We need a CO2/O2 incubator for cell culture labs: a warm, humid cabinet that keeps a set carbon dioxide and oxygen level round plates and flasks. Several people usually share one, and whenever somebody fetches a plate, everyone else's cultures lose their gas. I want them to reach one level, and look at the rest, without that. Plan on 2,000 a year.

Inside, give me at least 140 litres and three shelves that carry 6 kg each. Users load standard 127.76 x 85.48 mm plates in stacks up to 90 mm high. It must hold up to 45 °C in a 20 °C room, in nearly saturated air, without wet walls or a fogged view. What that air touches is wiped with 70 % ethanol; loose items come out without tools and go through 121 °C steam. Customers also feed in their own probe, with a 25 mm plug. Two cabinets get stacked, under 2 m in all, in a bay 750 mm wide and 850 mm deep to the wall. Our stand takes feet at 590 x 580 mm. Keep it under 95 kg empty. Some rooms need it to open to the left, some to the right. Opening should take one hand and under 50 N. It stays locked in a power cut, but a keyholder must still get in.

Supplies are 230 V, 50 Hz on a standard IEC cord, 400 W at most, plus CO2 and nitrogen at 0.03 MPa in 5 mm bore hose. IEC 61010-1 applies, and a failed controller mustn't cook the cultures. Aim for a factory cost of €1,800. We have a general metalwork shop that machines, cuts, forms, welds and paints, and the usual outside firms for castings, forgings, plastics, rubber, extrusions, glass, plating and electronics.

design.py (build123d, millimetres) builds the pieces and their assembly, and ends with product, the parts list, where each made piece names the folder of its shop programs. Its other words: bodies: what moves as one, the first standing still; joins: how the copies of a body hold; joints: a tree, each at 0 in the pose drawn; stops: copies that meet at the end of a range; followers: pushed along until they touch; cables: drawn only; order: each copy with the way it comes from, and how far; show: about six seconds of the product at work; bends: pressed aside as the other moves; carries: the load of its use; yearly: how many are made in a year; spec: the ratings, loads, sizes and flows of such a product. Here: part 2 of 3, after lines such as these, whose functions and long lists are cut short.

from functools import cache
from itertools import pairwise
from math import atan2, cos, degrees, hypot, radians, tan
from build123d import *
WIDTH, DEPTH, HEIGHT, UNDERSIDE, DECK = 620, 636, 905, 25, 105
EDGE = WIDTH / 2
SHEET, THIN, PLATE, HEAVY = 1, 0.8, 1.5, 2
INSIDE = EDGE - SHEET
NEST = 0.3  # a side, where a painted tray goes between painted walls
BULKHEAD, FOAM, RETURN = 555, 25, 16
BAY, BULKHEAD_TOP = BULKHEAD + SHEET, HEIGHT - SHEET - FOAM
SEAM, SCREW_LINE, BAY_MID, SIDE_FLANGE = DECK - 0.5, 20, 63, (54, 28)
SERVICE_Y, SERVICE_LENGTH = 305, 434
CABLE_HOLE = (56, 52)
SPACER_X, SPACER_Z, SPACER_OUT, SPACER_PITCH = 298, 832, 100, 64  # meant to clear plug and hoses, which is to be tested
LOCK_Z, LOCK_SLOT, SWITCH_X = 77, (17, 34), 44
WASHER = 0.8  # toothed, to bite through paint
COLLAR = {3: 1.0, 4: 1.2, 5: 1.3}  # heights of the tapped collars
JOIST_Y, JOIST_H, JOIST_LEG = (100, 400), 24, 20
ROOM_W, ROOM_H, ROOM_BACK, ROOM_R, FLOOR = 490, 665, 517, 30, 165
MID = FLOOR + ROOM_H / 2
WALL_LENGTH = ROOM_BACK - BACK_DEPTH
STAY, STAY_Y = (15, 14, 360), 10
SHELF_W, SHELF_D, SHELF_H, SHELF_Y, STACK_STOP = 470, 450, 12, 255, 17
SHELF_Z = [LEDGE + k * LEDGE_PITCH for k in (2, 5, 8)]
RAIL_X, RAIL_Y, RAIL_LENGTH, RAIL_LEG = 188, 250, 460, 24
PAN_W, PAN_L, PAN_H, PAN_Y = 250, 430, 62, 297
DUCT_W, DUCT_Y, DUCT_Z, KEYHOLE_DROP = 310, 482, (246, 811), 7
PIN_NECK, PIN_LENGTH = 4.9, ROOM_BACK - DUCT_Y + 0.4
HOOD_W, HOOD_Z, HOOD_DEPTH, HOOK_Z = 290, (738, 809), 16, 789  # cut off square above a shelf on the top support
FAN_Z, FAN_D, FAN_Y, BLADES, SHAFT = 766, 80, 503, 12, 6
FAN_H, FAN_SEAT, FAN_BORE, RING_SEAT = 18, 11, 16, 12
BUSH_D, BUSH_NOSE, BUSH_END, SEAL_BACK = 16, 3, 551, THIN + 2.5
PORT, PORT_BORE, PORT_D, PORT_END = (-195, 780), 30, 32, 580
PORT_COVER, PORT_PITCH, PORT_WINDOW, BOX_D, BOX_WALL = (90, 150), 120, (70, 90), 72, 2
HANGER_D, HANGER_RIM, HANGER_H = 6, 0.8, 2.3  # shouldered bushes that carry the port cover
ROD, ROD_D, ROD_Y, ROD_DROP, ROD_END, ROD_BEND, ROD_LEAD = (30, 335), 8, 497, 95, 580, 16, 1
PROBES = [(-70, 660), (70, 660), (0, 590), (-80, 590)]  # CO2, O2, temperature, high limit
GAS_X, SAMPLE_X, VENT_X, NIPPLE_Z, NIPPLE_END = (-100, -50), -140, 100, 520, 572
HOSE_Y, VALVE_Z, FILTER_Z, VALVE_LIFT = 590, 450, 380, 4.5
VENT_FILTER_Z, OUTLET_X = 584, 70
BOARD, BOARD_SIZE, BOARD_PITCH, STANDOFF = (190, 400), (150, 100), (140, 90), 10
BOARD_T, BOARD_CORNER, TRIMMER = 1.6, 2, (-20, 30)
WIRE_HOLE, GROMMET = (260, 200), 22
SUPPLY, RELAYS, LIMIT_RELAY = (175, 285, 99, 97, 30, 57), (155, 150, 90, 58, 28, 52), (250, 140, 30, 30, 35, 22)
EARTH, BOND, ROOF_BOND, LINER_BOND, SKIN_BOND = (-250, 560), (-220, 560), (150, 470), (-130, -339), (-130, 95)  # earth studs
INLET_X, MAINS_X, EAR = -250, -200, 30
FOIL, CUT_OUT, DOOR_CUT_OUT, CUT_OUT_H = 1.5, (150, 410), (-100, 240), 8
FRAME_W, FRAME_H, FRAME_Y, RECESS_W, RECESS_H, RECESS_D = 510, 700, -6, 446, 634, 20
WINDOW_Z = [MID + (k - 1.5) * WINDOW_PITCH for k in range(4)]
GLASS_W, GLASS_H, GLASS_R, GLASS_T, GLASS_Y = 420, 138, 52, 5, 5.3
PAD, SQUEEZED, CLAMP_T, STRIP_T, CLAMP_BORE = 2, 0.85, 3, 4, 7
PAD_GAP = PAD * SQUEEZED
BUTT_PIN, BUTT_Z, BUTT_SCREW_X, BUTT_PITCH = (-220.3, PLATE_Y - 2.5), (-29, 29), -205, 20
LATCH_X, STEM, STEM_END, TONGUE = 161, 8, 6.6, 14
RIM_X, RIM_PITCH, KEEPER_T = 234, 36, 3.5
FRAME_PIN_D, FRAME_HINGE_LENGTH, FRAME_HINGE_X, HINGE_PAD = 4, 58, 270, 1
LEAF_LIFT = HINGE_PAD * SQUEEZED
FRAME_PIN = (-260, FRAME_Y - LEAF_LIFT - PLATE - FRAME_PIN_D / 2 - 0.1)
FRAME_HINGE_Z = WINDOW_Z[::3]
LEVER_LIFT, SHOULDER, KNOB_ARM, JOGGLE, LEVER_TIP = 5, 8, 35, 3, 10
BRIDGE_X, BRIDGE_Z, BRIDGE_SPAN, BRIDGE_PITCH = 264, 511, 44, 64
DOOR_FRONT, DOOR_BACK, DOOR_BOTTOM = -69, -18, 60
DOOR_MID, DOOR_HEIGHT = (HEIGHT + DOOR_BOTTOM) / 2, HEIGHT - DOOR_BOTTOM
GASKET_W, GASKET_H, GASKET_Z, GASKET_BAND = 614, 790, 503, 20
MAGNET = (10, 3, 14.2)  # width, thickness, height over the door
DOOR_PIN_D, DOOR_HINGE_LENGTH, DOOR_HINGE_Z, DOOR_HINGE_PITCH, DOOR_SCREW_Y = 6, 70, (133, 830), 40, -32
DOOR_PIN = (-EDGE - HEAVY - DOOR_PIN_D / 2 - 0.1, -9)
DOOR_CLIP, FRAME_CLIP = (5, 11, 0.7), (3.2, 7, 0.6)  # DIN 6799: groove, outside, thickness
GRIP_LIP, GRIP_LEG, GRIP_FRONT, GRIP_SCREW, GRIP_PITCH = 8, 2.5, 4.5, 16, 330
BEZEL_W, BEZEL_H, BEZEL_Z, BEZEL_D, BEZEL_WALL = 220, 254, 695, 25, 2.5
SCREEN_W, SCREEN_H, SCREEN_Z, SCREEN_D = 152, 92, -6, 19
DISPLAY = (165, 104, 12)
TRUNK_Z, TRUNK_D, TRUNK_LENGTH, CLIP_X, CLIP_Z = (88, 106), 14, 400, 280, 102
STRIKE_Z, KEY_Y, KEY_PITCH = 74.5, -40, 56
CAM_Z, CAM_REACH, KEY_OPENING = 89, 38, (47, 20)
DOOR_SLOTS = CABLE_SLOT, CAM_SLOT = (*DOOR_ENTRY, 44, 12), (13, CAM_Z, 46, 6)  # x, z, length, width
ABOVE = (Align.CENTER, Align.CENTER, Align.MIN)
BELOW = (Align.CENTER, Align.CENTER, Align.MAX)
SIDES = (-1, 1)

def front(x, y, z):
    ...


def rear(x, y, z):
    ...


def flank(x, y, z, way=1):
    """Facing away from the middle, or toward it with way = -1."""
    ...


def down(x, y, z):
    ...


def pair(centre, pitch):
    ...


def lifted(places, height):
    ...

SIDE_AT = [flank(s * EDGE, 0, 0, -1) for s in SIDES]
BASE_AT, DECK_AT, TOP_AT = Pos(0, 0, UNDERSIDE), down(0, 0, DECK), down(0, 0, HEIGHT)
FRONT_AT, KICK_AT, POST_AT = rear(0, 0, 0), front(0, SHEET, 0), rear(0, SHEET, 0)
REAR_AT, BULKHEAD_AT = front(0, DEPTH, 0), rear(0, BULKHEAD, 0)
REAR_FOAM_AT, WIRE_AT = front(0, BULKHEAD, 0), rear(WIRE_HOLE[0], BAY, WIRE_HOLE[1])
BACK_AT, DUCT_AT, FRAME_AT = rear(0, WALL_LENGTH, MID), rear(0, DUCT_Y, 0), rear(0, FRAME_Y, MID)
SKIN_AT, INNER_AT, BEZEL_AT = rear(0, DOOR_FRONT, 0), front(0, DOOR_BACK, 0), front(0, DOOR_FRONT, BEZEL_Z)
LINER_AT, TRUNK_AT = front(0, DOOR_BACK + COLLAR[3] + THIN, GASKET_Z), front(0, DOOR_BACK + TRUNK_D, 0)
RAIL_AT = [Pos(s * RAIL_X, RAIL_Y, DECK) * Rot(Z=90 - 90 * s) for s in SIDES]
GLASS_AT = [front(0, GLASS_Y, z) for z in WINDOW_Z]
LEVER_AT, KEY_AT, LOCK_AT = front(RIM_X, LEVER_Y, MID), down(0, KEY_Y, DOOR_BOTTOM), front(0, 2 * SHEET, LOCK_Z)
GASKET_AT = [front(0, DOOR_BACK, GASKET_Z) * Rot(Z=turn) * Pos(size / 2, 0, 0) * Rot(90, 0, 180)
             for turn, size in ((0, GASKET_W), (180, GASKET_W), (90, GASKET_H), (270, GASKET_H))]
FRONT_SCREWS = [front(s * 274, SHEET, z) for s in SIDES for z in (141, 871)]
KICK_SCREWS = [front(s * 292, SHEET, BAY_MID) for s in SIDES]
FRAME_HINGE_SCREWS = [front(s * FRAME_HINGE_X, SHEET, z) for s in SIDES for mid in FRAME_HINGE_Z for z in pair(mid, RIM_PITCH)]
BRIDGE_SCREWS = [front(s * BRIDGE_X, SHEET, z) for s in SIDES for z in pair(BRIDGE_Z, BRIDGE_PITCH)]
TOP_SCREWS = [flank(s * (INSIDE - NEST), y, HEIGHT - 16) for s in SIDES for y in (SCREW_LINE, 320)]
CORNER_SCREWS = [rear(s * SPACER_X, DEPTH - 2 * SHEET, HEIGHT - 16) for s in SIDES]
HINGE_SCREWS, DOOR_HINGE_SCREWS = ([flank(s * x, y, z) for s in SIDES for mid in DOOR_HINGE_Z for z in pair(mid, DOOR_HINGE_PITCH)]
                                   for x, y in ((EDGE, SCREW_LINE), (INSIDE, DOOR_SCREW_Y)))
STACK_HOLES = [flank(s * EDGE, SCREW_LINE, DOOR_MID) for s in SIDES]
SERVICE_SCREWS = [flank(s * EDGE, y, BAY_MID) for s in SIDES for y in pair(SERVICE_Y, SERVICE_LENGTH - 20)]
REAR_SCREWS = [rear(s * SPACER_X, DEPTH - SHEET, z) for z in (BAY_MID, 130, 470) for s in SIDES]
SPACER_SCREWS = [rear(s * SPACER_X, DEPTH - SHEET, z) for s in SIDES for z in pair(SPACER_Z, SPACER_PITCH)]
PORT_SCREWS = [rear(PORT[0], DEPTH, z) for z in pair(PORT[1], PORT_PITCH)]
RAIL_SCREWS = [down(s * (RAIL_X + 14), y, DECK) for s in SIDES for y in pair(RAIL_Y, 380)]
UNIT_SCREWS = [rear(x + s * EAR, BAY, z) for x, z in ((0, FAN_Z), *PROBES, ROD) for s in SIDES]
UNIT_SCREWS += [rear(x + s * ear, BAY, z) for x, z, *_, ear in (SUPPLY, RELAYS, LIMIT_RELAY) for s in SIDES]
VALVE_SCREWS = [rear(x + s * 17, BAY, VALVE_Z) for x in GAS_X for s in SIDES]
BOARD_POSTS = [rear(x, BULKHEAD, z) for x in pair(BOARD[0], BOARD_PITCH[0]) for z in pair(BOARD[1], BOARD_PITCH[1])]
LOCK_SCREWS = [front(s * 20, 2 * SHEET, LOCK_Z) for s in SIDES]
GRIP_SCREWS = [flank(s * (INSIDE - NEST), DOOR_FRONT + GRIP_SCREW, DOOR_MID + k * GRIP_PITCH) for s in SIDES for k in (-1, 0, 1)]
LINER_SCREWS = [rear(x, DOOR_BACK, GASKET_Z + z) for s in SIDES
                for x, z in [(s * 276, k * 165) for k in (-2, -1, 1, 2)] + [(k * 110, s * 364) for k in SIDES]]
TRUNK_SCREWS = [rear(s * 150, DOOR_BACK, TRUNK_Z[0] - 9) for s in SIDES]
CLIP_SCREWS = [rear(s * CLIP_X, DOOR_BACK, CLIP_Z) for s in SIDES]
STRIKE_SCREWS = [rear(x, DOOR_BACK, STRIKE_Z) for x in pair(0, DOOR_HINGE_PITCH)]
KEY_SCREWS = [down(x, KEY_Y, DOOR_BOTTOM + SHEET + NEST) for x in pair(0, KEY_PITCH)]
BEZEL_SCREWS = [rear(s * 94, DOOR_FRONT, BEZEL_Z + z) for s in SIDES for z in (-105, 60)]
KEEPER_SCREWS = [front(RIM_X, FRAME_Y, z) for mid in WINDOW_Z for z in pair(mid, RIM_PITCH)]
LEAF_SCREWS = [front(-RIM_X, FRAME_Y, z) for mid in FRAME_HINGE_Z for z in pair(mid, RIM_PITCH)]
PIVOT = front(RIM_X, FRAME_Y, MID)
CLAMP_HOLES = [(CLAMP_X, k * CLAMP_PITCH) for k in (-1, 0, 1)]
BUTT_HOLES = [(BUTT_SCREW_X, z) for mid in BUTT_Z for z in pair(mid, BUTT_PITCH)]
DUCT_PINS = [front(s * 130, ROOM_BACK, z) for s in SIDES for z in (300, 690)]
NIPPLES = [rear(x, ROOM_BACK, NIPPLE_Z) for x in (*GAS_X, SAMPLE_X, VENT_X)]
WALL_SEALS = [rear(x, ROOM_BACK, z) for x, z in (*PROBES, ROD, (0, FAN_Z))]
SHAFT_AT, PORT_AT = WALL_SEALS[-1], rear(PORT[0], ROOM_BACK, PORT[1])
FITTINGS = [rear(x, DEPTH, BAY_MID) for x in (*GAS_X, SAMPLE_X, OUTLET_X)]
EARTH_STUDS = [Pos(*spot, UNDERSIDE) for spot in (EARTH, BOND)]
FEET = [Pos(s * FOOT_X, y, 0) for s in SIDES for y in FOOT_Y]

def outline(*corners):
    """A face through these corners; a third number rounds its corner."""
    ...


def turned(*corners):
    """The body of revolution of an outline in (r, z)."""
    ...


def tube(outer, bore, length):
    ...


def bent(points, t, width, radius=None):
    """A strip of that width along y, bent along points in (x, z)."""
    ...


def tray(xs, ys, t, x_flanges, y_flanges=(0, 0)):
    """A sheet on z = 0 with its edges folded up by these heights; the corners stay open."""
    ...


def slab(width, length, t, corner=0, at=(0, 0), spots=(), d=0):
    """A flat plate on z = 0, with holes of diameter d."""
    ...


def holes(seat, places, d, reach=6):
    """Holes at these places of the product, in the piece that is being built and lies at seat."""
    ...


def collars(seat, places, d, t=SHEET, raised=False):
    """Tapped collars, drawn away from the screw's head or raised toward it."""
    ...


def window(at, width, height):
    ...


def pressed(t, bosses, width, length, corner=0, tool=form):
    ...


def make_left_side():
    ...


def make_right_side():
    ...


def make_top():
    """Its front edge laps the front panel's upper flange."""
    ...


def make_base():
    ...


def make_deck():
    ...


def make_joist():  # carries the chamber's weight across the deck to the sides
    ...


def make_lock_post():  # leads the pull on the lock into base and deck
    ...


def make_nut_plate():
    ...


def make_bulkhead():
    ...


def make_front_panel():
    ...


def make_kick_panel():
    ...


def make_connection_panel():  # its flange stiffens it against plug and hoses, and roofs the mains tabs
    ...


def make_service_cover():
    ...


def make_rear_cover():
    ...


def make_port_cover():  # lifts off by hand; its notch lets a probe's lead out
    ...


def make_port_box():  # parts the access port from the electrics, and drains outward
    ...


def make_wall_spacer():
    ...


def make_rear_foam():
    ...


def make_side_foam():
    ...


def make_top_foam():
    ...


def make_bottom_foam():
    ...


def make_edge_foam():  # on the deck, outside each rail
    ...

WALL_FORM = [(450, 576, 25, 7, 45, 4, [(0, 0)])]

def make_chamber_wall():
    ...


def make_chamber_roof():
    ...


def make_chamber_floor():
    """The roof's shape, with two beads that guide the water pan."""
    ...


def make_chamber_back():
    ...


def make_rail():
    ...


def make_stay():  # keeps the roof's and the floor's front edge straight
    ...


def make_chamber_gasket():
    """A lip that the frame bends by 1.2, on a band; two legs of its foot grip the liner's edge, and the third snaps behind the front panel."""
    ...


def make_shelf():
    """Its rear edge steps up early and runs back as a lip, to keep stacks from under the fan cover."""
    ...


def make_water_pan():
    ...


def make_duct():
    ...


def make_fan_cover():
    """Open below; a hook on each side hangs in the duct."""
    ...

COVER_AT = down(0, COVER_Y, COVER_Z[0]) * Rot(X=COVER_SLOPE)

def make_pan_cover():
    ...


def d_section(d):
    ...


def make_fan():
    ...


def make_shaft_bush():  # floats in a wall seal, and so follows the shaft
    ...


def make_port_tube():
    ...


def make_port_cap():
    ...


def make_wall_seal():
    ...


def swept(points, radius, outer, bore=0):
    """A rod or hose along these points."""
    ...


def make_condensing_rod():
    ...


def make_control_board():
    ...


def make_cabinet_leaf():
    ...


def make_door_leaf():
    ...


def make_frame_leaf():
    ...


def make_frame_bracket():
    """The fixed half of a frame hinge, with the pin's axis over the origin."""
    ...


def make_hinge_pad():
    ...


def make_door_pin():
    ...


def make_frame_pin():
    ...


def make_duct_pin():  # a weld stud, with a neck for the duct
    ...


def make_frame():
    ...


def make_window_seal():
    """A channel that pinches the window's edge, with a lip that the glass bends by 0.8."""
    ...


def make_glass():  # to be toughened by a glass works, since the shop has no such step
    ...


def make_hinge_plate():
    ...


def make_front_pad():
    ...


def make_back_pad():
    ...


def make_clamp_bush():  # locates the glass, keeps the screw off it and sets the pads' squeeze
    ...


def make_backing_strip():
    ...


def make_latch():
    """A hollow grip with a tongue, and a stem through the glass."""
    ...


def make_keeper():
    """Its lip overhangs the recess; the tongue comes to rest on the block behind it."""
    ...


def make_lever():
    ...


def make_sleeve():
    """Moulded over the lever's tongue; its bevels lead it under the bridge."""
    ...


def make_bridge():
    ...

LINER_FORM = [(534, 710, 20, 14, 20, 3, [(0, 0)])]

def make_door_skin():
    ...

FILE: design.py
def make_door_back():  # nests in the skin; its corners are not mitred
    with BuildPart() as back:
        add(tray((NEST - INSIDE, INSIDE - NEST), pair(DOOR_MID, DOOR_HEIGHT - 2 * (SHEET + NEST)), SHEET, (46, 46), (46, 46)))
        window((0, GASKET_Z), 540, 716)
        window(INNER_AT.inverse() * KEY_AT, *KEY_OPENING)
        with BuildSketch():
            for x, z, length, width in DOOR_SLOTS:
                with Locations((x, z)):
                    SlotOverall(length, width)
        extrude(amount=SHEET, mode=Mode.SUBTRACT)
        holes(INNER_AT, DOOR_HINGE_SCREWS + STRIKE_SCREWS, 5.5)
        collars(INNER_AT, GRIP_SCREWS + KEY_SCREWS + TRUNK_SCREWS + CLIP_SCREWS, 3)
        collars(INNER_AT, LINER_SCREWS, 3, raised=True)
    return back.part


def make_door_liner():
    with BuildPart() as liner:
        add(pressed(THIN, LINER_FORM, GASKET_W - 2 * GASKET_BAND - 2, GASKET_H - 2 * GASKET_BAND - 2, 4))
        holes(LINER_AT, LINER_SCREWS, 3.4)
    return liner.part


def make_door_foam():
    with BuildPart() as board:
        add(slab(WIDTH - 40, DOOR_HEIGHT - 70, FOAM, at=(0, GASKET_Z)))
        holes(SKIN_AT, BEZEL_SCREWS + [BEZEL_AT], 30, 50)
    return board.part


# Bellows with a pocket for the magnet; the tail is pinched under the door liner
GASKET_SECTION = [(0, 0), (GASKET_BAND + 7, 0), (GASKET_BAND + 7, 1.2), (GASKET_BAND, 1.2), (GASKET_BAND, 4), (18, 8), (20, 12), (19, 17), (17.5, 18.5),
                  (16, 18), (4, 18), (2.5, 18.5), (1, 17), (0, 12), (2, 8), (0, 4)]
GASKET_ROOMS = [[(1.2, 1.2), (18.8, 1.2), (18.8, 3.7), (16.7, 8), (18.7, 12), (18.6, 13), (1.4, 13), (1.3, 12), (3.3, 8), (1.2, 3.7)],
                [(x, MAGNET[2] + y) for x, y in ((5, 0), (15, 0), (15, MAGNET[1]), (5, MAGNET[1]))]]


def gasket(length):
    with BuildPart() as strip:
        with BuildSketch():
            add(outline(*GASKET_SECTION))
            for room in GASKET_ROOMS:
                add(outline(*room), mode=Mode.SUBTRACT)
        extrude(amount=length / 2, both=True)
        for s in SIDES:
            split(bisect_by=Plane((0, 0, s * length / 2), z_dir=(-1, 0, -s)))
    return strip.part


def make_upright_gasket():
    return gasket(GASKET_H)


def make_cross_gasket():
    return gasket(GASKET_W)


# Wraps the door's front corner, which is its origin; the lip takes the fingers
GRIP_SECTION = [(-50, 0, 0.5), (-50, -GRIP_FRONT, 1.5), (-29.5, -GRIP_FRONT, 1), (-28, 1.7 - GRIP_FRONT, 0.5), (-26.5, -GRIP_FRONT, 1), (-8, -GRIP_FRONT, 60),
                (GRIP_LIP, 1.2 - GRIP_FRONT, 5), (GRIP_LIP, 8, 1.1), (GRIP_LIP - GRIP_LEG, 8, 1.1), (GRIP_LIP - GRIP_LEG, 0.5, 1.4), (GRIP_LEG, 0.5, 1.4),
                (GRIP_LEG, 23, 1.1), (0, 23, 1.1), (0, 0)]


def make_grip():
    with BuildPart() as grip:
        with BuildSketch():
            add(outline(*GRIP_SECTION))
        extrude(amount=DOOR_HEIGHT / 2, both=True)
        with BuildSketch(Plane.XZ):
            with Locations((GRIP_LIP - 50, 0)):
                RectangleRounded(100, DOOR_HEIGHT, GRIP_LIP)
        extrude(amount=30, both=True, mode=Mode.INTERSECT)
        with Locations(*[Pos(0, GRIP_SCREW, k * GRIP_PITCH) * Rot(Y=90) for k in (-1, 0, 1)]):
            Hole(1.7)
    return grip.part


def bezel_body(inset):
    """Flat over the screen, and curving back to the door at its top."""
    top, crest = BEZEL_H / 2 + 1, BEZEL_D - inset
    with BuildPart() as body:
        with BuildSketch():
            RectangleRounded(BEZEL_W - 2 * inset, BEZEL_H - 2 * inset, 13 - inset)
        extrude(amount=BEZEL_D + 1, taper=2)
        with BuildSketch(Plane.YZ):
            with BuildLine():
                Polyline((top, 5 - inset), (top, -1), (-top, -1), (-top, crest), (54, crest))
                TangentArc((54, crest), (top, 5 - inset), tangent=(1, 0))
            make_face()
        extrude(amount=BEZEL_W, both=True, mode=Mode.INTERSECT)
        fillet(body.edges().filter_by(lambda edge: edge.bounding_box().min.Z > 1), 1 if inset else 2)
    return body.part


def screen_recess(wall):
    """From the screen's edge out to the bezel's face, with a long ramp below and a short one above."""
    with BuildPart() as recess:
        for z, width, low, high in ((SCREEN_D, SCREEN_W, 0, 0), (BEZEL_D, SCREEN_W + 2, 28, 10)):
            with BuildSketch(Plane.XY.offset(z - wall)):
                with Locations((0, SCREEN_Z + (high - low) / 2)):
                    Rectangle(width + 2 * wall, SCREEN_H + low + high + 2 * wall)
        loft(ruled=True)
    return recess.part


def make_bezel():
    with BuildPart() as bezel:
        add(bezel_body(0))
        add(bezel_body(BEZEL_WALL), mode=Mode.SUBTRACT)
        add(screen_recess(BEZEL_WALL))
        with BuildSketch(Plane.XY.offset(BEZEL_D - 2).shift_origin((0, SCREEN_Z, BEZEL_D - 2))):  # a rim locates the display
            RectangleRounded(DISPLAY[0] + 3.6, DISPLAY[1] + 3.6, 3)
            RectangleRounded(DISPLAY[0] + 0.4, DISPLAY[1] + 0.4, 1.4, mode=Mode.SUBTRACT)
        extrude(amount=-12, taper=0.7)
        add(screen_recess(0), mode=Mode.SUBTRACT)
        with Locations((0, SCREEN_Z, SCREEN_D)):
            Box(SCREEN_W, SCREEN_H, BEZEL_WALL, align=BELOW, mode=Mode.SUBTRACT)
        with Locations(*[(place.position.X, place.position.Z - BEZEL_Z) for place in BEZEL_SCREWS]):
            add(turned((1.4, 0), (3.4, 0), (3.65, BEZEL_D - 1.5), (0, BEZEL_D - 1.5), (0, BEZEL_D - 3), (1.2, BEZEL_D - 3)))
    return bezel.part


def make_cable_cover():
    """Notched in the middle for the strike and the key's cam."""
    low, high = TRUNK_Z
    with BuildPart() as cover:
        add(bent([(low - 16, TRUNK_D - THIN), (low, TRUNK_D - THIN), (low, 0), (high, 0), (high, TRUNK_D)], THIN, TRUNK_LENGTH).moved(Rot(Z=90)))
        with Locations((0, CAM_Z + 5, 0)):
            Box(72, 30, 3 * TRUNK_D, align=(Align.CENTER, Align.MAX, Align.CENTER), mode=Mode.SUBTRACT)
        holes(TRUNK_AT, TRUNK_SCREWS, 3.4)
    return cover.part


def make_strike():
    """Its eye enters the electric lock, nearly in line with the door's bottom flange."""
    drop = 10.5
    with BuildPart() as strike:
        add(slab(DOOR_HINGE_PITCH + 14, 16, HEAVY, 2, (0, 8 + 2 * HEAVY - drop), [(x, 0) for x in pair(0, DOOR_HINGE_PITCH)], 5.5))
        add(bent([(-drop, 35), (-drop, 0), (0, 0)], HEAVY, 12).moved(Rot(Z=90)))
        fillet(strike.edges().filter_by(Axis.Y).group_by(Axis.Z)[-1], 4)
        with Locations(Pos(0, -drop, 28) * Rot(X=90)):
            Cylinder(3, 6, mode=Mode.SUBTRACT)
    return strike.part


# ---- Bought parts

HEADS = {3: (5.6, 2.4), 3.5: (6.6, 2.9), 4: (8, 3.1), 5: (9.5, 3.7)}


@cache
def make_screw(d, length):  # pan head; the front panel's heads are not sunk into its thin sheet
    head, high = HEADS[d]
    with BuildPart() as screw:
        add(turned((0, -length), (d * 0.38, -length), (d / 2, d * 0.12 - length), (d / 2, 0), (head / 2, 0), (head / 2, high * 0.45), (head * 0.3, high), (0, high)))
        with Locations((0, 0, high)):
            for turn in (0, 90):
                Box(d, d / 5, high / 2, rotation=(0, 0, turn), align=BELOW, mode=Mode.SUBTRACT)
    return screw.part


def make_nut(flats, bore, high):
    with BuildPart() as nut:
        with BuildSketch():
            RegularPolygon(flats / 2, 6, major_radius=False, rotation=30)
            if bore:
                Circle(bore / 2, mode=Mode.SUBTRACT)
        extrude(amount=high)
    return nut.part


def make_clip(groove, outer, t):
    with BuildPart() as clip:
        add(tube(outer, groove, t))
        with Locations((outer / 2, 0)):
            Box(outer, 0.8 * groove, 2, mode=Mode.SUBTRACT)
    return clip.part


def make_magnet(length):
    with BuildPart() as strip:
        with BuildSketch():
            add(outline(*GASKET_ROOMS[1]))
        extrude(amount=length / 2 - 0.1, both=True)
    return strip.part


def make_nipple():
    end = NIPPLE_END - ROOM_BACK
    return turned((2, -5), (3, -5), (3, THIN), (6, THIN), (6, THIN + 1.5), (2.6, THIN + 1.5), (2.6, end - 6), (3, end - 6), (2.4, end), (2, end))


def make_foot():
    return turned((0, 0), (17.5, 0, 3), (17.5, 12, 4), (5, 13), (5, 45), (0, 45))


def make_blanking_screw():
    return turned((0, -6), (2.5, -6), (2.5, 0), (6, 0), (6, 0.6), (3, 1.6), (0, 1.6))


def make_grommet(hole, bore, rim=4):
    r = hole / 2
    return turned((bore / 2, -4), (r, -4), (r + 0.6, -SHEET), (r, -SHEET), (r, 0), (r + rim, 0), (r + rim - 1, 1.5), (bore / 2, 1.5))


def make_oval_grommet(length, width):
    with BuildPart() as grommet:
        for grow, z, high, mode in ((4, 0, 1.2, Mode.ADD), (0, -SHEET, SHEET, Mode.ADD), (1.2, -3, 3 - SHEET, Mode.ADD), (-2.6, -3, 5, Mode.SUBTRACT)):
            with BuildSketch(Plane.XY.offset(z)):
                SlotOverall(length + grow, width + grow)
            extrude(amount=high, mode=mode)
    return grommet.part


def make_cable_clip():
    with BuildPart() as clip:
        add(slab(9, 15.5, 2.4, 0, (0, -3.25), [(0, 0)], 3.4))
        with Locations(Pos(0, -11, 5.8) * Rot(Y=90)):
            Cylinder(5.7, 9)
            Cylinder(4.4, 9, mode=Mode.SUBTRACT)
    return clip.part


def make_back_heater():
    """Clear of what passes through the wall, and well clear of the condensing rod."""
    with BuildPart() as foil:
        add(slab(450, 630, FOIL, 15))
        for places, d in ((NIPPLES + WALL_SEALS, 24), ([PORT_AT], 44), ([rear(ROD[0], ROOM_BACK, ROD[1])], 60)):
            holes(rear(0, ROOM_BACK + THIN, MID), places, d)
    return foil.part


def make_v_ring():
    return turned((SHAFT / 2 - 0.1, 1.6), (3.9, 1.6), (4.9, -0.3), (5.5, -0.3), (4.6, 1.9), (4.6, 4.4), (SHAFT / 2 - 0.1, 4.4))


def make_weld_nut():
    with BuildPart() as nut:
        add(make_nut(17, 10, 8))
        add(tube(12.4, 10, 1.1).moved(Pos(0, 0, -1.1)))
    return nut.part


def make_weld_stud():
    return turned((0, 0), (5, 0), (5, 1.5), (2, 1.5), (2, 10), (0, 10))


def make_fan_ring():
    with BuildPart() as band:
        add(tube(11.2, 9.92, 5))
        Box(1.5, 6, 12, align=(Align.CENTER, Align.MIN, Align.CENTER), mode=Mode.SUBTRACT)
    return band.part


def make_latch_screw():
    with BuildPart() as screw:
        add(turned((0, -13), (0.4, -13), (1.75, -10), (1.75, 0), (7, 0), (7, 1), (0, 1)))
        add(make_nut(7, 0, 4))
    return screw.part


def make_o_ring():
    with BuildPart() as seal:
        Torus(STEM / 2 + 1, 1)
    return seal.part


def make_pivot_screw():
    top = SHOULDER + 2.4
    with BuildPart() as screw:
        add(turned((0, -6), (2, -6), (2, 0), (2.75, 0), (2.75, SHOULDER), (5.5, SHOULDER), (5.5, top, 0.8), (0, top)))
        with Locations((0, 0, top)):
            Box(1.2, 12, 2.4, mode=Mode.SUBTRACT)
    return screw.part


def make_knob():
    return turned((2, 0), (8, 0), (11, 4), (11, 12, 3), (0, 12), (0, 8), (2, 8))


def make_butt(moving):
    """One half of a small butt hinge; its pin lies along z, and the fixed leaf at right angles to the moving one."""
    with BuildPart() as half:
        if moving:
            add(tube(5, 2.6, 14).moved(Pos(0, 0, -7)))
            with Locations((0, 2, 0)):
                Box(4, 1, 14, align=(Align.MIN, Align.CENTER, Align.CENTER))
            with Locations((12, 2, 0)):
                Box(18, 1, 32)
            with Locations(*[Pos(BUTT_SCREW_X - BUTT_PIN[0], 2, z) * Rot(X=90) for z in pair(0, BUTT_PITCH)]):
                Cylinder(1.7, 2, mode=Mode.SUBTRACT)
        else:
            Cylinder(1.25, 32)
            with Locations((0, 0, -11.55), (0, 0, 11.55)):
                Cylinder(2.5, 8.9)
                with Locations((-2.2, 1.5, 0)):
                    Box(1, 3, 8.9)
            with Locations((-2.2, 7.5, 0)):
                Box(1, 9, 32)
    return half.part


def unit(width, height, deep, ear=EAR, probe=0):
    """A boxed unit on z = 0 with two ears, and a probe that reaches into the duct."""
    with BuildPart() as box:
        add(slab(2 * ear + 12, 14, 2, 3, (0, 0), [(x, 0) for x in pair(0, 2 * ear)], 4.5))
        add(slab(width, height, deep, 3))
        if probe:
            add(turned((0, -probe), (ROD_D / 2 - 1, -probe), (ROD_D / 2, 2 - probe), (ROD_D / 2, 0), (0, 0)))
    return box.part


def make_sensor(width, height, deep):
    return unit(width, height, deep, probe=BAY - ROOM_BACK + 14)


def make_thermistor():
    """A plastic stem through the wall, and a thin sheath that stands ten diameters deep in the duct's air."""
    with BuildPart() as sensor:
        add(unit(18, 18, 12, probe=BAY - ROOM_BACK + 4))
        Cylinder(1.5, BAY - DUCT_Y - 3, align=BELOW)
    return sensor.part


def make_motor():
    with BuildPart() as motor:
        add(unit(48, 48, 36))
        Cylinder(SHAFT / 2 + 0.02, 30, align=ABOVE, mode=Mode.SUBTRACT)
        with Locations((0, 0, 12)):
            Cylinder(10.05, 10.1, align=ABOVE, mode=Mode.SUBTRACT)
    return motor.part


def make_motor_shaft():
    with BuildPart() as shaft:
        add(turned((0, FAN_Y - BAY), (SHAFT / 2, FAN_Y - BAY), (SHAFT / 2, 12.05), (10, 12.05), (10, 22.05), (SHAFT / 2, 22.05), (SHAFT / 2, 29), (0, 29)))
        with BuildSketch(Plane.XY.offset(FAN_Y - BAY)):
            add(d_section(SHAFT))
        extrude(amount=-FAN_BORE)
        chamfer(shaft.edges().group_by(Axis.Z)[0], 0.6)
    return shaft.part


def make_cooler():
    with BuildPart() as cooler:
        add(unit(30, 30, 30))
        with Locations((0, 0, 30)):
            Box(44, 60, 6, align=ABOVE)
            with GridLocations(6, 0, 8, 1):
                Box(2, 60, 30, align=ABOVE)
        Cylinder(ROD_D / 2 + 0.05, ROD_END - BAY + 1, align=ABOVE, mode=Mode.SUBTRACT)
        with Locations(Pos(0, 0, 14) * Rot(X=-90)):
            Cylinder(2, 15, align=ABOVE, mode=Mode.SUBTRACT)
    return cooler.part


def barbed(body, half):
    """A round body along z between two hose barbs, bored through."""
    end = [(body / 2, half), (2.6, half), (2.6, half + 6), (3, half + 6), (2.3, half + 12), (1.5, half + 12)]
    return turned(*end, *[(r, -z) for r, z in end[::-1]])


def make_valve():
    with BuildPart() as valve:
        add(unit(22, 24, 70, 17))
        with Locations(Pos(0, 0, HOSE_Y - BAY) * Rot(X=90)):
            add(barbed(8, 12))
            Cylinder(1.5, 24, mode=Mode.SUBTRACT)
        with Locations((0, 0, HOSE_Y - BAY - 3)):
            Cylinder(3.02, 25 + VALVE_LIFT, align=ABOVE, mode=Mode.SUBTRACT)
    return valve.part


def make_fitting():
    with BuildPart() as fitting:
        add(barbed(8, 7))
        add(make_nut(13, 4, 7))
    return fitting.part


def make_hose(*points):
    return swept(points, 14, 8, 5)


def make_lock():
    """It latches the strike and stays shut without power; its coil or its release pin lets go."""
    with BuildPart() as lock:
        with Locations((0, -2)):
            Box(54, 36, 40, align=BELOW)
        with Locations((0, -4.5)):
            Box(15, 22, 22, align=BELOW, mode=Mode.SUBTRACT)
        with GridLocations(40, 0, 2, 1):
            Cylinder(1.5, 8, align=BELOW, mode=Mode.SUBTRACT)
        with Locations((0, CAM_Z - LOCK_Z)):
            add(turned((0, -14), (3.05, -14), (3.05, -8), (2.05, -8), (2.05, 0), (0, 0)), mode=Mode.SUBTRACT)
    return lock.part


def make_lock_release():
    return turned((0, -10), (3, -10), (3, -8), (2, -8), (2, 7, 1), (0, 7))


def make_key_cylinder():
    top = DOOR_BOTTOM - CAM_Z + 1.1
    with BuildPart() as cylinder:
        add(slab(76, 26, 1, 4, (0, 0), [(x, 0) for x in pair(0, KEY_PITCH)], 3.4))
        add(turned((0, top), (8, top), (8, 0), (12, 0), (10, 7), (0, 7)))
        add(turned((0, top), (4.05, top), (4.05, 0), (6.05, 0), (6.05, 7), (0, 7)), mode=Mode.SUBTRACT)
    return cylinder.part


def make_key_cam():
    """The cylinder's plug; a quarter turn swings its cam out of the door, on to the lock's release pin."""
    top = DOOR_BOTTOM - CAM_Z - 1
    with BuildPart() as key:
        add(turned((0, top), (4, top), (4, 0.05), (6, 0.05), (6, 7), (0, 7)))
        with BuildSketch(Plane.XY.offset(top)):
            with Locations((CAM_REACH / 2 - 3, 0)):
                SlotOverall(CAM_REACH + 6, 12)
        extrude(amount=2)
        with Locations((0, 0, 7)):
            Box(6, 2, 16, mode=Mode.SUBTRACT)
    return key.part


def make_door_switch():
    return turned((0, -26), (6.9, -26), (6.9, -5), (7.5, -SHEET), (6.9, -SHEET), (6.9, 0), (9, 0), (9, 1.5), (3.05, 1.5), (3.05, -4), (5, -4), (5, -14), (0, -14))


def make_plunger():
    tip = -DOOR_BACK - THIN
    return turned((0, -11), (4.9, -11), (4.9, -9), (3, -9), (3, tip, 2), (0, tip))


def make_inlet():
    """IEC C14: pins 4 x 2, 14 apart, the earth 4 off and longer."""
    with BuildPart() as inlet:
        Box(27, 31, 26, align=BELOW)
        Box(30, 34, 2, align=ABOVE)
        with Locations((0, 0, -SHEET)):
            Box(28.2, 5, 2, align=BELOW)
        with Locations((0, 5, 2)):
            Box(24, 16, 19, align=BELOW, mode=Mode.SUBTRACT)
        for x, y, length in ((-7, 3, 12), (7, 3, 12), (0, 7, 15)):
            with Locations((x, y, -17)):
                Box(2, 4, length, align=ABOVE)
    return inlet.part


def make_mains_switch():
    with BuildPart() as switch:
        Box(19, 12.7, 11, align=BELOW)
        Box(21, 15, 2, align=ABOVE)
        with GridLocations(7, 0, 2, 1):
            Box(0.8, 4.8, 17.1, align=BELOW)
        with BuildSketch(Plane.XZ):
            add(outline((-8.3, 2), (8.3, 2), (8.3, 5.1), (-8.3, 3)))
        extrude(amount=5, both=True)
    return switch.part


if __name__ == "__main__":
    m3, m4, m5 = make_screw(3, 8), make_screw(4, 8), make_screw(5, 10)
    wall, shelf, cap, heater = make_chamber_wall(), make_shelf(), make_port_cap(), slab(420, 530, FOIL, 15)
    rail, foam, service, spacer, foot = make_rail(), make_side_foam(), make_service_cover(), make_wall_spacer(), make_foot()
    seal, glass, latch, keeper, grip = make_window_seal(), make_glass(), make_latch(), make_keeper(), make_grip()
    upright, cross, valve, gas_filter = make_upright_gasket(), make_cross_gasket(), make_valve(), barbed(25, 6)
    wall_at = [flank(s * (ROOM_W / 2 + THIN), WALL_LENGTH / 2, MID, -1) for s in SIDES]
    butt_at = [Pos(*BUTT_PIN, mid + z) for mid in WINDOW_Z for z in BUTT_Z]
    latch_at = [at * Pos(LATCH_X, 0, 0) for at in GLASS_AT]
    valve_at = [rear(x, BAY, VALVE_Z) for x in GAS_X]
    roof, lining = FLOOR + ROOM_H + THIN, LINER_FORM[0][3] + THIN
    bonds = [Pos(*ROOF_BOND, roof), LINER_AT * Pos(*LINER_BOND, lining), rear(SKIN_BOND[0], DOOR_FRONT + SHEET, SKIN_BOND[1])]
    cut_outs = [Pos(*CUT_OUT, roof), down(*CUT_OUT, FLOOR - THIN), front(DOOR_CUT_OUT[0], LINER_AT.position.Y - lining, DOOR_CUT_OUT[1])]
    panel_seats = lifted(FRONT_SCREWS + KICK_SCREWS + SERVICE_SCREWS, SHEET) + lifted(TOP_SCREWS, SHEET + NEST)
    panel_heads, washer = lifted(panel_seats, WASHER), tube(8, 4.3, WASHER)
    earth_seats = lifted(EARTH_STUDS, HEAVY) + lifted(bonds, 1.5)
    nut_plate_at = [flank(s * x, y, z, -1) for x, y in ((INSIDE, SCREW_LINE), (INSIDE - NEST - SHEET, DOOR_SCREW_Y)) for s in SIDES for z in DOOR_HINGE_Z]
    nut_plate_at.append(front(0, DOOR_BACK - SHEET, STRIKE_Z) * Rot(Z=90))
    hose_start, hose_end = (0, NIPPLE_END - 10, NIPPLE_Z), (0, DEPTH - 8, BAY_MID)
    dosing_hose = make_hose(hose_start, (0, HOSE_Y, NIPPLE_Z), (0, HOSE_Y, VALVE_Z + 13))
    vent = [(VENT_X - OUTLET_X, HOSE_Y, VENT_FILTER_Z + 7), (VENT_X - OUTLET_X, HOSE_Y, VENT_FILTER_Z + 40), (0, HOSE_Y, VENT_FILTER_Z + 40)]
    foam_y = (BULKHEAD - FOAM + RETURN + 2) / 2

    def copies(piece, places):
        return [place * piece for place in places]

    assembly = Compound(children=[
        BASE_AT * make_base(),  # Base-1
        SIDE_AT[0] * make_left_side(),  # Left side-1
        SIDE_AT[1] * make_right_side(),  # Right side-1
        DECK_AT * make_deck(),  # Deck-1
        *copies(make_joist(), [down(0, y, DECK - SHEET) * Rot(Z=90) for y in JOIST_Y]),  # Joist
        *copies(make_nut_plate(), nut_plate_at),  # Nut plate
        BULKHEAD_AT * make_bulkhead(),  # Bulkhead-1
        POST_AT * make_lock_post(),  # Lock post-1
        TOP_AT * make_top(),  # Top-1
        rear(0, DEPTH - 2 * SHEET, HEIGHT - 7) * slab(2 * (EDGE - SIDE_FLANGE[1] - 0.5), 10, 1.5),  # Top seal-1
        FRONT_AT * make_front_panel(),  # Front panel-1
        KICK_AT * make_kick_panel(),  # Kick panel-1
        REAR_AT * make_rear_cover(),  # Rear cover-1
        REAR_AT * make_connection_panel(),  # Connection panel-1
        front(PORT[0], DEPTH + BOX_WALL, PORT[1]) * make_port_box(),  # Port box-1
        *copies(turned((2.15, 0), (5, 0), (5, HANGER_RIM), (HANGER_D / 2, HANGER_RIM), (HANGER_D / 2, HANGER_H), (2.15, HANGER_H)),
                lifted(PORT_SCREWS, BOX_WALL)),  # Port hanger
        rear(PORT[0], DEPTH + BOX_WALL + HANGER_RIM, PORT[1]) * make_port_cover(),  # Port cover-1
        *copies(service, [flank(s * EDGE, SERVICE_Y, BAY_MID) for s in SIDES]),  # Service cover
        *copies(spacer, [rear(s * SPACER_X, DEPTH, SPACER_Z) * Rot(Z=90) for s in SIDES]),  # Wall spacer
        *copies(make_weld_nut(), lifted(FEET, UNDERSIDE + HEAVY)),  # Weld nut
        *copies(foot, FEET),  # Foot
        *copies(make_nut(16, 10, 8.4), lifted(FEET, UNDERSIDE - 8.4)),  # Lock nut
        REAR_FOAM_AT * make_rear_foam(),  # Rear foam-1
        *copies(foam, [flank(s * INSIDE, (BULKHEAD + 35) / 2, (BULKHEAD_TOP + DECK) / 2, -1) for s in SIDES]),  # Side foam
        down(0, (BULKHEAD + RETURN + 2) / 2, HEIGHT - SHEET) * make_top_foam(),  # Top foam-1
        Pos(0, foam_y, DECK) * make_bottom_foam(),  # Bottom foam-1
        *copies(make_edge_foam(), [Pos(s * (INSIDE - FOAM + RAIL_X + RAIL_LEG + 1) / 2, foam_y, DECK) for s in SIDES]),  # Edge foam
        *copies(washer, panel_seats),  # Panel washer
        *copies(m4, panel_heads[:4]),  # Front screw
        *copies(m4, panel_heads[4:6]),  # Kick screw
        *copies(m4, panel_heads[6:10]),  # Service screw
        *copies(m4, panel_heads[10:]),  # Top screw
        *copies(m4, lifted(REAR_SCREWS, SHEET) + lifted(CORNER_SCREWS, 2 * SHEET) + lifted(PORT_SCREWS, BOX_WALL + HANGER_H)),  # Rear screw
        *copies(m4, lifted(SPACER_SCREWS, SHEET + PLATE)),  # Spacer screw
        *copies(m4, lifted(FRAME_HINGE_SCREWS[4:] + BRIDGE_SCREWS[:2], SHEET)),  # Spare screw
        *copies(make_blanking_screw(), HINGE_SCREWS[4:] + STACK_HOLES + lifted(DOOR_HINGE_SCREWS[4:], SHEET)),  # Blanking screw
        *copies(make_grommet(GROMMET, 16), [WIRE_AT, BEZEL_AT]),  # Grommet
        flank(-EDGE, *CABLE_HOLE) * make_grommet(16, 8.4),  # Cord grip-1
        flank(EDGE, *CABLE_HOLE) * make_grommet(16, 0, 6.5),  # Hole plug-1

        Pos(0, WALL_LENGTH / 2, FLOOR - THIN) * make_chamber_floor(),  # Chamber floor-1
        down(0, WALL_LENGTH / 2, roof) * make_chamber_roof(),  # Chamber roof-1
        *copies(wall, wall_at),  # Chamber wall
        BACK_AT * make_chamber_back(),  # Chamber back-1
        *copies(make_stay(), [Pos(0, STAY_Y, roof) * Rot(Z=90), down(0, STAY_Y, FLOOR - THIN) * Rot(Z=-90)]),  # Stay
        *copies(rail, RAIL_AT),  # Rail
        *copies(m4, lifted(RAIL_SCREWS, SHEET)),  # Rail screw
        *copies(make_duct_pin(), lifted(DUCT_PINS, PIN_LENGTH)),  # Duct pin

        *copies(make_nipple(), NIPPLES),  # Nipple
        PORT_AT * make_port_tube(),  # Port tube-1
        *copies(cap, [front(PORT[0], ROOM_BACK, PORT[1]), rear(PORT[0], PORT_END, PORT[1])]),  # Port cap
        *copies(make_wall_seal(), WALL_SEALS),  # Wall seal
        SHAFT_AT * make_shaft_bush(),  # Shaft bush-1
        front(0, 0, MID) * make_chamber_gasket(),  # Chamber gasket-1
        *copies(heater, lifted(wall_at, WALL_FORM[0][3] - FOIL)),  # Wall heater
        Pos(0, WALL_LENGTH / 2, roof) * slab(400, 400, FOIL, 15),  # Roof heater-1
        rear(0, ROOM_BACK + THIN, MID) * make_back_heater(),  # Back heater-1
        down(0, WALL_LENGTH / 2, FLOOR - THIN) * slab(360, 440, FOIL),  # Floor heater-1
        *copies(slab(16, 30, CUT_OUT_H, 4), lifted(cut_outs, FOIL)),  # Cut-out
        DUCT_AT * make_duct(),  # Duct-1
        rear(0, DUCT_Y - HOOD_DEPTH, 0) * make_fan_cover(),  # Fan cover-1
        COVER_AT * make_pan_cover(),  # Pan cover-1
        down(0, PAN_Y, FLOOR + PAN_H + THIN) * make_water_pan(),  # Water pan-1
        *copies(shelf, [Pos(0, SHELF_Y, z) for z in SHELF_Z]),  # Shelf
        Pos(ROD[0], ROD_Y, ROD[1]) * make_condensing_rod(),  # Condensing rod-1
        front(0, FAN_Y, FAN_Z) * Rot(Z=180) * make_fan(),  # Fan-1
        front(0, FAN_Y - RING_SEAT, FAN_Z) * make_fan_ring(),  # Fan ring-1

        rear(0, BAY, FAN_Z) * make_motor(),  # Fan motor-1
        rear(0, BAY, FAN_Z) * make_motor_shaft(),  # Motor shaft-1
        rear(0, BUSH_END, FAN_Z) * make_v_ring(),  # Shaft seal-1
        rear(PROBES[0][0], BAY, PROBES[0][1]) * make_sensor(48, 70, 40),  # CO2 sensor-1
        rear(PROBES[1][0], BAY, PROBES[1][1]) * make_sensor(40, 40, 35),  # O2 sensor-1
        *copies(make_thermistor(), [rear(x, BAY, z) for x, z in PROBES[2:]]),  # Thermistor
        rear(ROD[0], BAY, ROD[1]) * make_cooler(),  # Rod cooler-1
        Pos(ROD[0], BAY + 14, ROD[1] + ROD_D / 2 + 10) * turned((0, -10), (1.5, -10), (2, -9.5), (2, 0), (1, 0), (1, -3), (0, -3)),  # Set screw-1
        *copies(m4, lifted(UNIT_SCREWS + VALVE_SCREWS, 2)),  # Unit screw
        *copies(valve, valve_at),  # Gas valve
        *copies(tube(6, 0, 25), lifted(valve_at, HOSE_Y - BAY - 3)),  # Valve plunger
        *copies(gas_filter, [Pos(x, HOSE_Y, FILTER_Z) for x in GAS_X]),  # Gas filter
        *copies(dosing_hose, [Pos(x, 0, 0) for x in GAS_X]),  # Dosing hose
        *copies(tube(8, 5, VALVE_Z - FILTER_Z - 20), [Pos(x, HOSE_Y, FILTER_Z + 7) for x in GAS_X]),  # Link hose
        *copies(make_hose((0, HOSE_Y, FILTER_Z - 7), (0, HOSE_Y, BAY_MID), hose_end), [Pos(x, 0, 0) for x in GAS_X]),  # Feed hose
        Pos(SAMPLE_X, 0, 0) * make_hose(hose_start, (0, HOSE_Y, NIPPLE_Z), (0, HOSE_Y, BAY_MID), hose_end),  # Sample hose-1
        Pos(VENT_X, 0, 2 * NIPPLE_Z) * Rot(Y=180) * dosing_hose,  # Riser hose-1
        Pos(VENT_X, HOSE_Y, VENT_FILTER_Z) * gas_filter,  # Vent filter-1
        Pos(OUTLET_X, 0, 0) * make_hose(*vent, (0, HOSE_Y, BAY_MID), hose_end),  # Vent hose-1
        *copies(make_fitting(), FITTINGS),  # Gas fitting
        *copies(make_nut(13, 8, 4), lifted(FITTINGS, -SHEET - 4)),  # Fitting nut
        FITTINGS[2] * turned((2.5, 8), (4.5, 8), (4.5, 22, 2), (0, 22), (0, 19.5), (2.5, 19.5)),  # Sample cap-1
        *copies(tube(4.2, 3, STANDOFF), BOARD_POSTS),  # Standoff
        rear(BOARD[0], BULKHEAD + STANDOFF, BOARD[1]) * make_control_board(),  # Control board-1
        *copies(m3, lifted(BOARD_POSTS, STANDOFF + BOARD_T)),  # Board screw
        rear(SUPPLY[0], BAY, SUPPLY[1]) * unit(*SUPPLY[2:]),  # Power supply-1
        rear(RELAYS[0], BAY, RELAYS[1]) * unit(*RELAYS[2:]),  # Heater relays-1
        rear(LIMIT_RELAY[0], BAY, LIMIT_RELAY[1]) * unit(*LIMIT_RELAY[2:]),  # Limit relay-1
        *copies(tube(4, 0, 12), EARTH_STUDS),  # Earth stud
        *copies(make_weld_stud(), bonds),  # Bonding stud
        *copies(washer, earth_seats),  # Earth washer
        *copies(make_nut(7, 4, 3.2), lifted(earth_seats, WASHER)),  # Earth nut
        rear(INLET_X, DEPTH, BAY_MID) * make_inlet(),  # Mains inlet-1
        rear(MAINS_X, DEPTH, BAY_MID) * make_mains_switch(),  # Mains switch-1
        LOCK_AT * make_lock(),  # Electric lock-1
        LOCK_AT * Pos(0, CAM_Z - LOCK_Z, 0) * make_lock_release(),  # Lock release-1
        *copies(m3, lifted(LOCK_SCREWS, SHEET)),  # Lock screw
        front(SWITCH_X, 0, LOCK_Z) * make_door_switch(),  # Door switch-1
        front(SWITCH_X, 0, LOCK_Z) * make_plunger(),  # Switch plunger-1

        FRAME_AT * make_frame(),  # Frame-1
        *copies(make_frame_bracket(), [front(FRAME_PIN[0], 0, z) for z in FRAME_HINGE_Z]),  # Frame bracket
        *copies(make_frame_leaf(), [front(FRAME_PIN[0], FRAME_Y - LEAF_LIFT, z) for z in FRAME_HINGE_Z]),  # Frame leaf
        *copies(make_hinge_pad(), [front(-RIM_X, FRAME_Y, z) for z in FRAME_HINGE_Z]),  # Hinge pad
        *copies(make_frame_pin(), [Pos(*FRAME_PIN, z + FRAME_HINGE_LENGTH / 2) for z in FRAME_HINGE_Z]),  # Frame pin
        *copies(make_clip(*FRAME_CLIP), [Pos(*FRAME_PIN, z - FRAME_HINGE_LENGTH / 2 - 0.83) for z in FRAME_HINGE_Z]),  # Frame clip
        *copies(m4, lifted(FRAME_HINGE_SCREWS[:4], SHEET + PLATE) + lifted(BRIDGE_SCREWS[2:], SHEET + HEAVY)),  # Bracket screw
        *copies(make_screw(4, 10), lifted(LEAF_SCREWS, LEAF_LIFT + PLATE) + lifted(KEEPER_SCREWS, KEEPER_T)),  # Rim screw
        *copies(make_nut(7, 4, 5), [at * Rot(X=180) for at in lifted(LEAF_SCREWS + KEEPER_SCREWS + [PIVOT], -SHEET)]),  # Rim nut
        front(BRIDGE_X, 0, BRIDGE_Z) * Rot(Z=90) * make_bridge(),  # Bridge-1
        LEVER_AT * make_lever(),  # Lever-1
        LEVER_AT * make_sleeve(),  # Sleeve-1
        LEVER_AT * Pos(-KNOB_ARM, 0, HEAVY) * make_knob(),  # Knob-1
        LEVER_AT * Pos(-KNOB_ARM, 0, 0) * Rot(X=180) * m4,  # Knob screw-1
        PIVOT * tube(12, 5.7, LEVER_LIFT),  # Lever spacer-1
        LEVER_AT * Pos(0, 0, HEAVY + 0.05) * tube(12, 6.4, 0.5),  # Wave washer-1
        PIVOT * Pos(0, 0, SHOULDER - 0.3) * tube(12, 6, 0.3),  # Shim-1
        PIVOT * make_pivot_screw(),  # Pivot screw-1
        *copies(keeper, [front(RIM_X, FRAME_Y, z) for z in WINDOW_Z]),  # Keeper
        *copies(seal, [front(0, FRAME_Y + RECESS_D, z) for z in WINDOW_Z]),  # Window seal
        *copies(make_butt(False), butt_at),  # Glass hinge
        *copies(make_butt(True), butt_at),  # Glass hinge leaf
        *copies(glass, lifted(GLASS_AT, -GLASS_T)),  # Glass
        *copies(make_front_pad(), GLASS_AT),  # Front pad
        *copies(make_hinge_plate(), lifted(GLASS_AT, PAD_GAP)),  # Hinge plate
        *copies(make_clamp_bush(), [at * Pos(x, y, -GLASS_T - PAD_GAP) for at in GLASS_AT for x, y in CLAMP_HOLES]),  # Clamp bush
        *copies(make_back_pad(), lifted(GLASS_AT, -GLASS_T - PAD)),  # Back pad
        *copies(make_backing_strip(), lifted(GLASS_AT, -GLASS_T - PAD_GAP - STRIP_T)),  # Backing strip
        *copies(make_screw(4, 16), [at * Pos(x, y, PAD_GAP + CLAMP_T) for at in GLASS_AT for x, y in CLAMP_HOLES]),  # Clamp screw
        *copies(make_screw(3, 4), [at * Pos(x, y, PAD_GAP + CLAMP_T + 1) for at in GLASS_AT for x, y in BUTT_HOLES]),  # Leaf screw
        *copies(latch, latch_at),  # Latch
        *copies(make_o_ring(), lifted(latch_at, -(GLASS_T + STEM_END) / 2)),  # Latch ring
        *copies(make_latch_screw(), [at * Rot(X=180) for at in lifted(latch_at, -STEM_END)]),  # Latch screw

        SKIN_AT * make_door_skin(),  # Door skin-1
        INNER_AT * make_door_back(),  # Door back-1
        LINER_AT * make_door_liner(),  # Door liner-1
        rear(0, DOOR_FRONT + SHEET, 0) * make_door_foam(),  # Door foam-1
        LINER_AT * Pos(0, 0, lining) * slab(480, 660, FOIL),  # Door heater-1
        *copies(upright, GASKET_AT[:2]),  # Upright gasket
        *copies(cross, GASKET_AT[2:]),  # Cross gasket
        *copies(make_magnet(GASKET_H - GASKET_BAND + MAGNET[0]), GASKET_AT[:2]),  # Upright magnet
        *copies(make_magnet(GASKET_W - GASKET_BAND - MAGNET[0]), GASKET_AT[2:]),  # Cross magnet
        *copies(m3, lifted(LINER_SCREWS, COLLAR[3] + THIN)),  # Liner screw
        *copies(grip, [Pos(s * EDGE, DOOR_FRONT, DOOR_MID) * Rot(Y=90 - 90 * s) for s in SIDES]),  # Grip
        *copies(m3, lifted(GRIP_SCREWS, NEST + SHEET + GRIP_LEG)),  # Grip screw
        BEZEL_AT * make_bezel(),  # Bezel-1
        BEZEL_AT * Pos(0, SCREEN_Z, SCREEN_D - BEZEL_WALL - DISPLAY[2]) * slab(*DISPLAY, 2),  # Touch screen-1
        *copies(slab(25, 90, 6), [BEZEL_AT * Pos(s * 60, SCREEN_Z, 0) for s in SIDES]),  # Screen pad
        *copies(make_screw(3.5, 13), lifted(BEZEL_SCREWS, SHEET)),  # Bezel screw
        TRUNK_AT * make_cable_cover(),  # Cable cover-1
        rear(CABLE_SLOT[0], DOOR_BACK, CABLE_SLOT[1]) * make_oval_grommet(*CABLE_SLOT[2:]),  # Door grommet-1
        CLIP_SCREWS[0] * make_cable_clip(),  # Cable clip-1
        rear(0, DOOR_BACK, STRIKE_Z) * make_strike(),  # Strike-1
        *copies(m5, lifted(STRIKE_SCREWS, HEAVY)),  # Strike screw
        KEY_AT * make_key_cylinder(),  # Key cylinder-1
        KEY_AT * make_key_cam(),  # Key cam-1
        *copies(make_screw(3, 6), lifted(TRUNK_SCREWS, THIN) + lifted(CLIP_SCREWS[:1], 2.4) + lifted(KEY_SCREWS, NEST + SHEET + 1)),  # Fitting screw
        *copies(make_cabinet_leaf(), [flank(-EDGE, DOOR_PIN[1], z) * Rot(Z=180) for z in DOOR_HINGE_Z]),  # Cabinet leaf
        *copies(make_door_leaf(), [flank(-EDGE, DOOR_PIN[1], z) for z in DOOR_HINGE_Z]),  # Door leaf
        *copies(make_door_pin(), [Pos(*DOOR_PIN, z + DOOR_HINGE_LENGTH / 2) for z in DOOR_HINGE_Z]),  # Door pin
        *copies(make_clip(*DOOR_CLIP), [Pos(*DOOR_PIN, z - DOOR_HINGE_LENGTH / 2 - 0.93) for z in DOOR_HINGE_Z]),  # Door clip
        *copies(m5, lifted(HINGE_SCREWS[:4], HEAVY) + lifted(DOOR_HINGE_SCREWS[:4], SHEET + HEAVY)),  # Hinge screw
    ])


def every(name, last, first=1):
    return [f"{name}-{k}" for k in range(first, last + 1)]


def level(k, *names, each=1):
    """The copies that belong to glass door k."""
    return [copy for name in names for copy in every(name, k * each, (k - 1) * each + 1)]


def joined(how, ones, others):
    """Pair by pair, or each to the one that is named."""
    return [[one, other, how] for one, other in zip(ones, [others] * len(ones) if isinstance(others, str) else others)]


def put(copies, way=None, travel=40, **more):
    step = {"put": [copies] if isinstance(copies, str) else copies, **more}
    return {**step, "from": way, "travel": travel} if way else step


def both_sides(copies, travel=40):
    """The first half from the left, the second from the right."""
    half = len(copies) // 2
    return [put(copies[:half], LEFT, travel), put(copies[half:], RIGHT, travel)]


def group(name, *steps):
    return {"group": name, "steps": list(steps)}


def thread(d, pitch, start, end, male=False):
    return {"male": male, "d": d, "pitch": pitch, "from": start, "to": end}


def hinge(name, on, at, axis, turn, **more):
    return {"name": name, "type": "hinge", "on": on, "moves": name, "at": at, "axis": axis, "range": [0, turn], **more}


def slide(name, at, axis, travel, **more):
    return {"name": name, "type": "slide", "on": "cabinet", "moves": name, "at": at, "axis": axis, "range": [0, travel], **more}


LEFT, RIGHT, AHEAD, BEHIND, UP, DOWN = [-1, 0, 0], [1, 0, 0], [0, -1, 0], [0, 1, 0], [0, 0, 1], [0, 0, -1]
LEVELS = (1, 2, 3, 4)
STAINLESS, WHITE, BLACK = "stainless steel 304", "#e9e9e7 paint", "black plastic"
MADE = {
    ("steel DC01", WHITE): ["Base", "Left side", "Right side", "Deck", "Joist", "Nut plate", "Bulkhead", "Lock post", "Top", "Front panel", "Kick panel",
                            "Service cover", "Door skin", "Door back"],
    ("steel DC01", "dark grey paint"): ["Wall spacer"],
    ("galvanised steel DX51D", "zinc steel"): ["Rear cover", "Connection panel", "Port cover"],
    ("foam", "white plastic"): ["Rear foam", "Side foam", "Top foam", "Bottom foam", "Edge foam", "Door foam"],
    (STAINLESS, "stainless steel"): ["Chamber floor", "Chamber roof", "Chamber wall", "Chamber back", "Stay", "Rail", "Duct pin", "Port tube", "Duct", "Fan cover", "Pan cover",
                                     "Water pan", "Shelf", "Frame", "Frame bracket", "Frame leaf", "Frame pin", "Bridge", "Lever", "Hinge plate", "Backing strip",
                                     "Door liner", "Cable cover", "Strike", "Cabinet leaf", "Door leaf", "Door pin"],
    ("silicone", "#e4e6e6 plastic"): ["Port cap", "Wall seal", "Window seal"],
    ("silicone", "black rubber"): ["Chamber gasket", "Hinge pad", "Front pad", "Back pad"],
    ("TPE", "black rubber"): ["Upright gasket", "Cross gasket"],
    ("PTFE", "white plastic"): ["Shaft bush"],
    ("PP", "white plastic"): ["Fan"],
    ("PBT-GF30", BLACK): ["Latch", "Clamp bush"],
    ("ABS V0", BLACK): ["Port box"],
    ("acetal (POM)", BLACK): ["Keeper", "Sleeve"],
    ("ABS", "#bcbdb7 plastic"): ["Bezel"],
    ("soda-lime glass", "clear"): ["Glass"],
    ("aluminium 6063-T6", "#d3d5e2 paint"): ["Grip"],
    ("copper", "silver"): ["Condensing rod"],
    ("FR4", "green plastic"): ["Control board"],
}
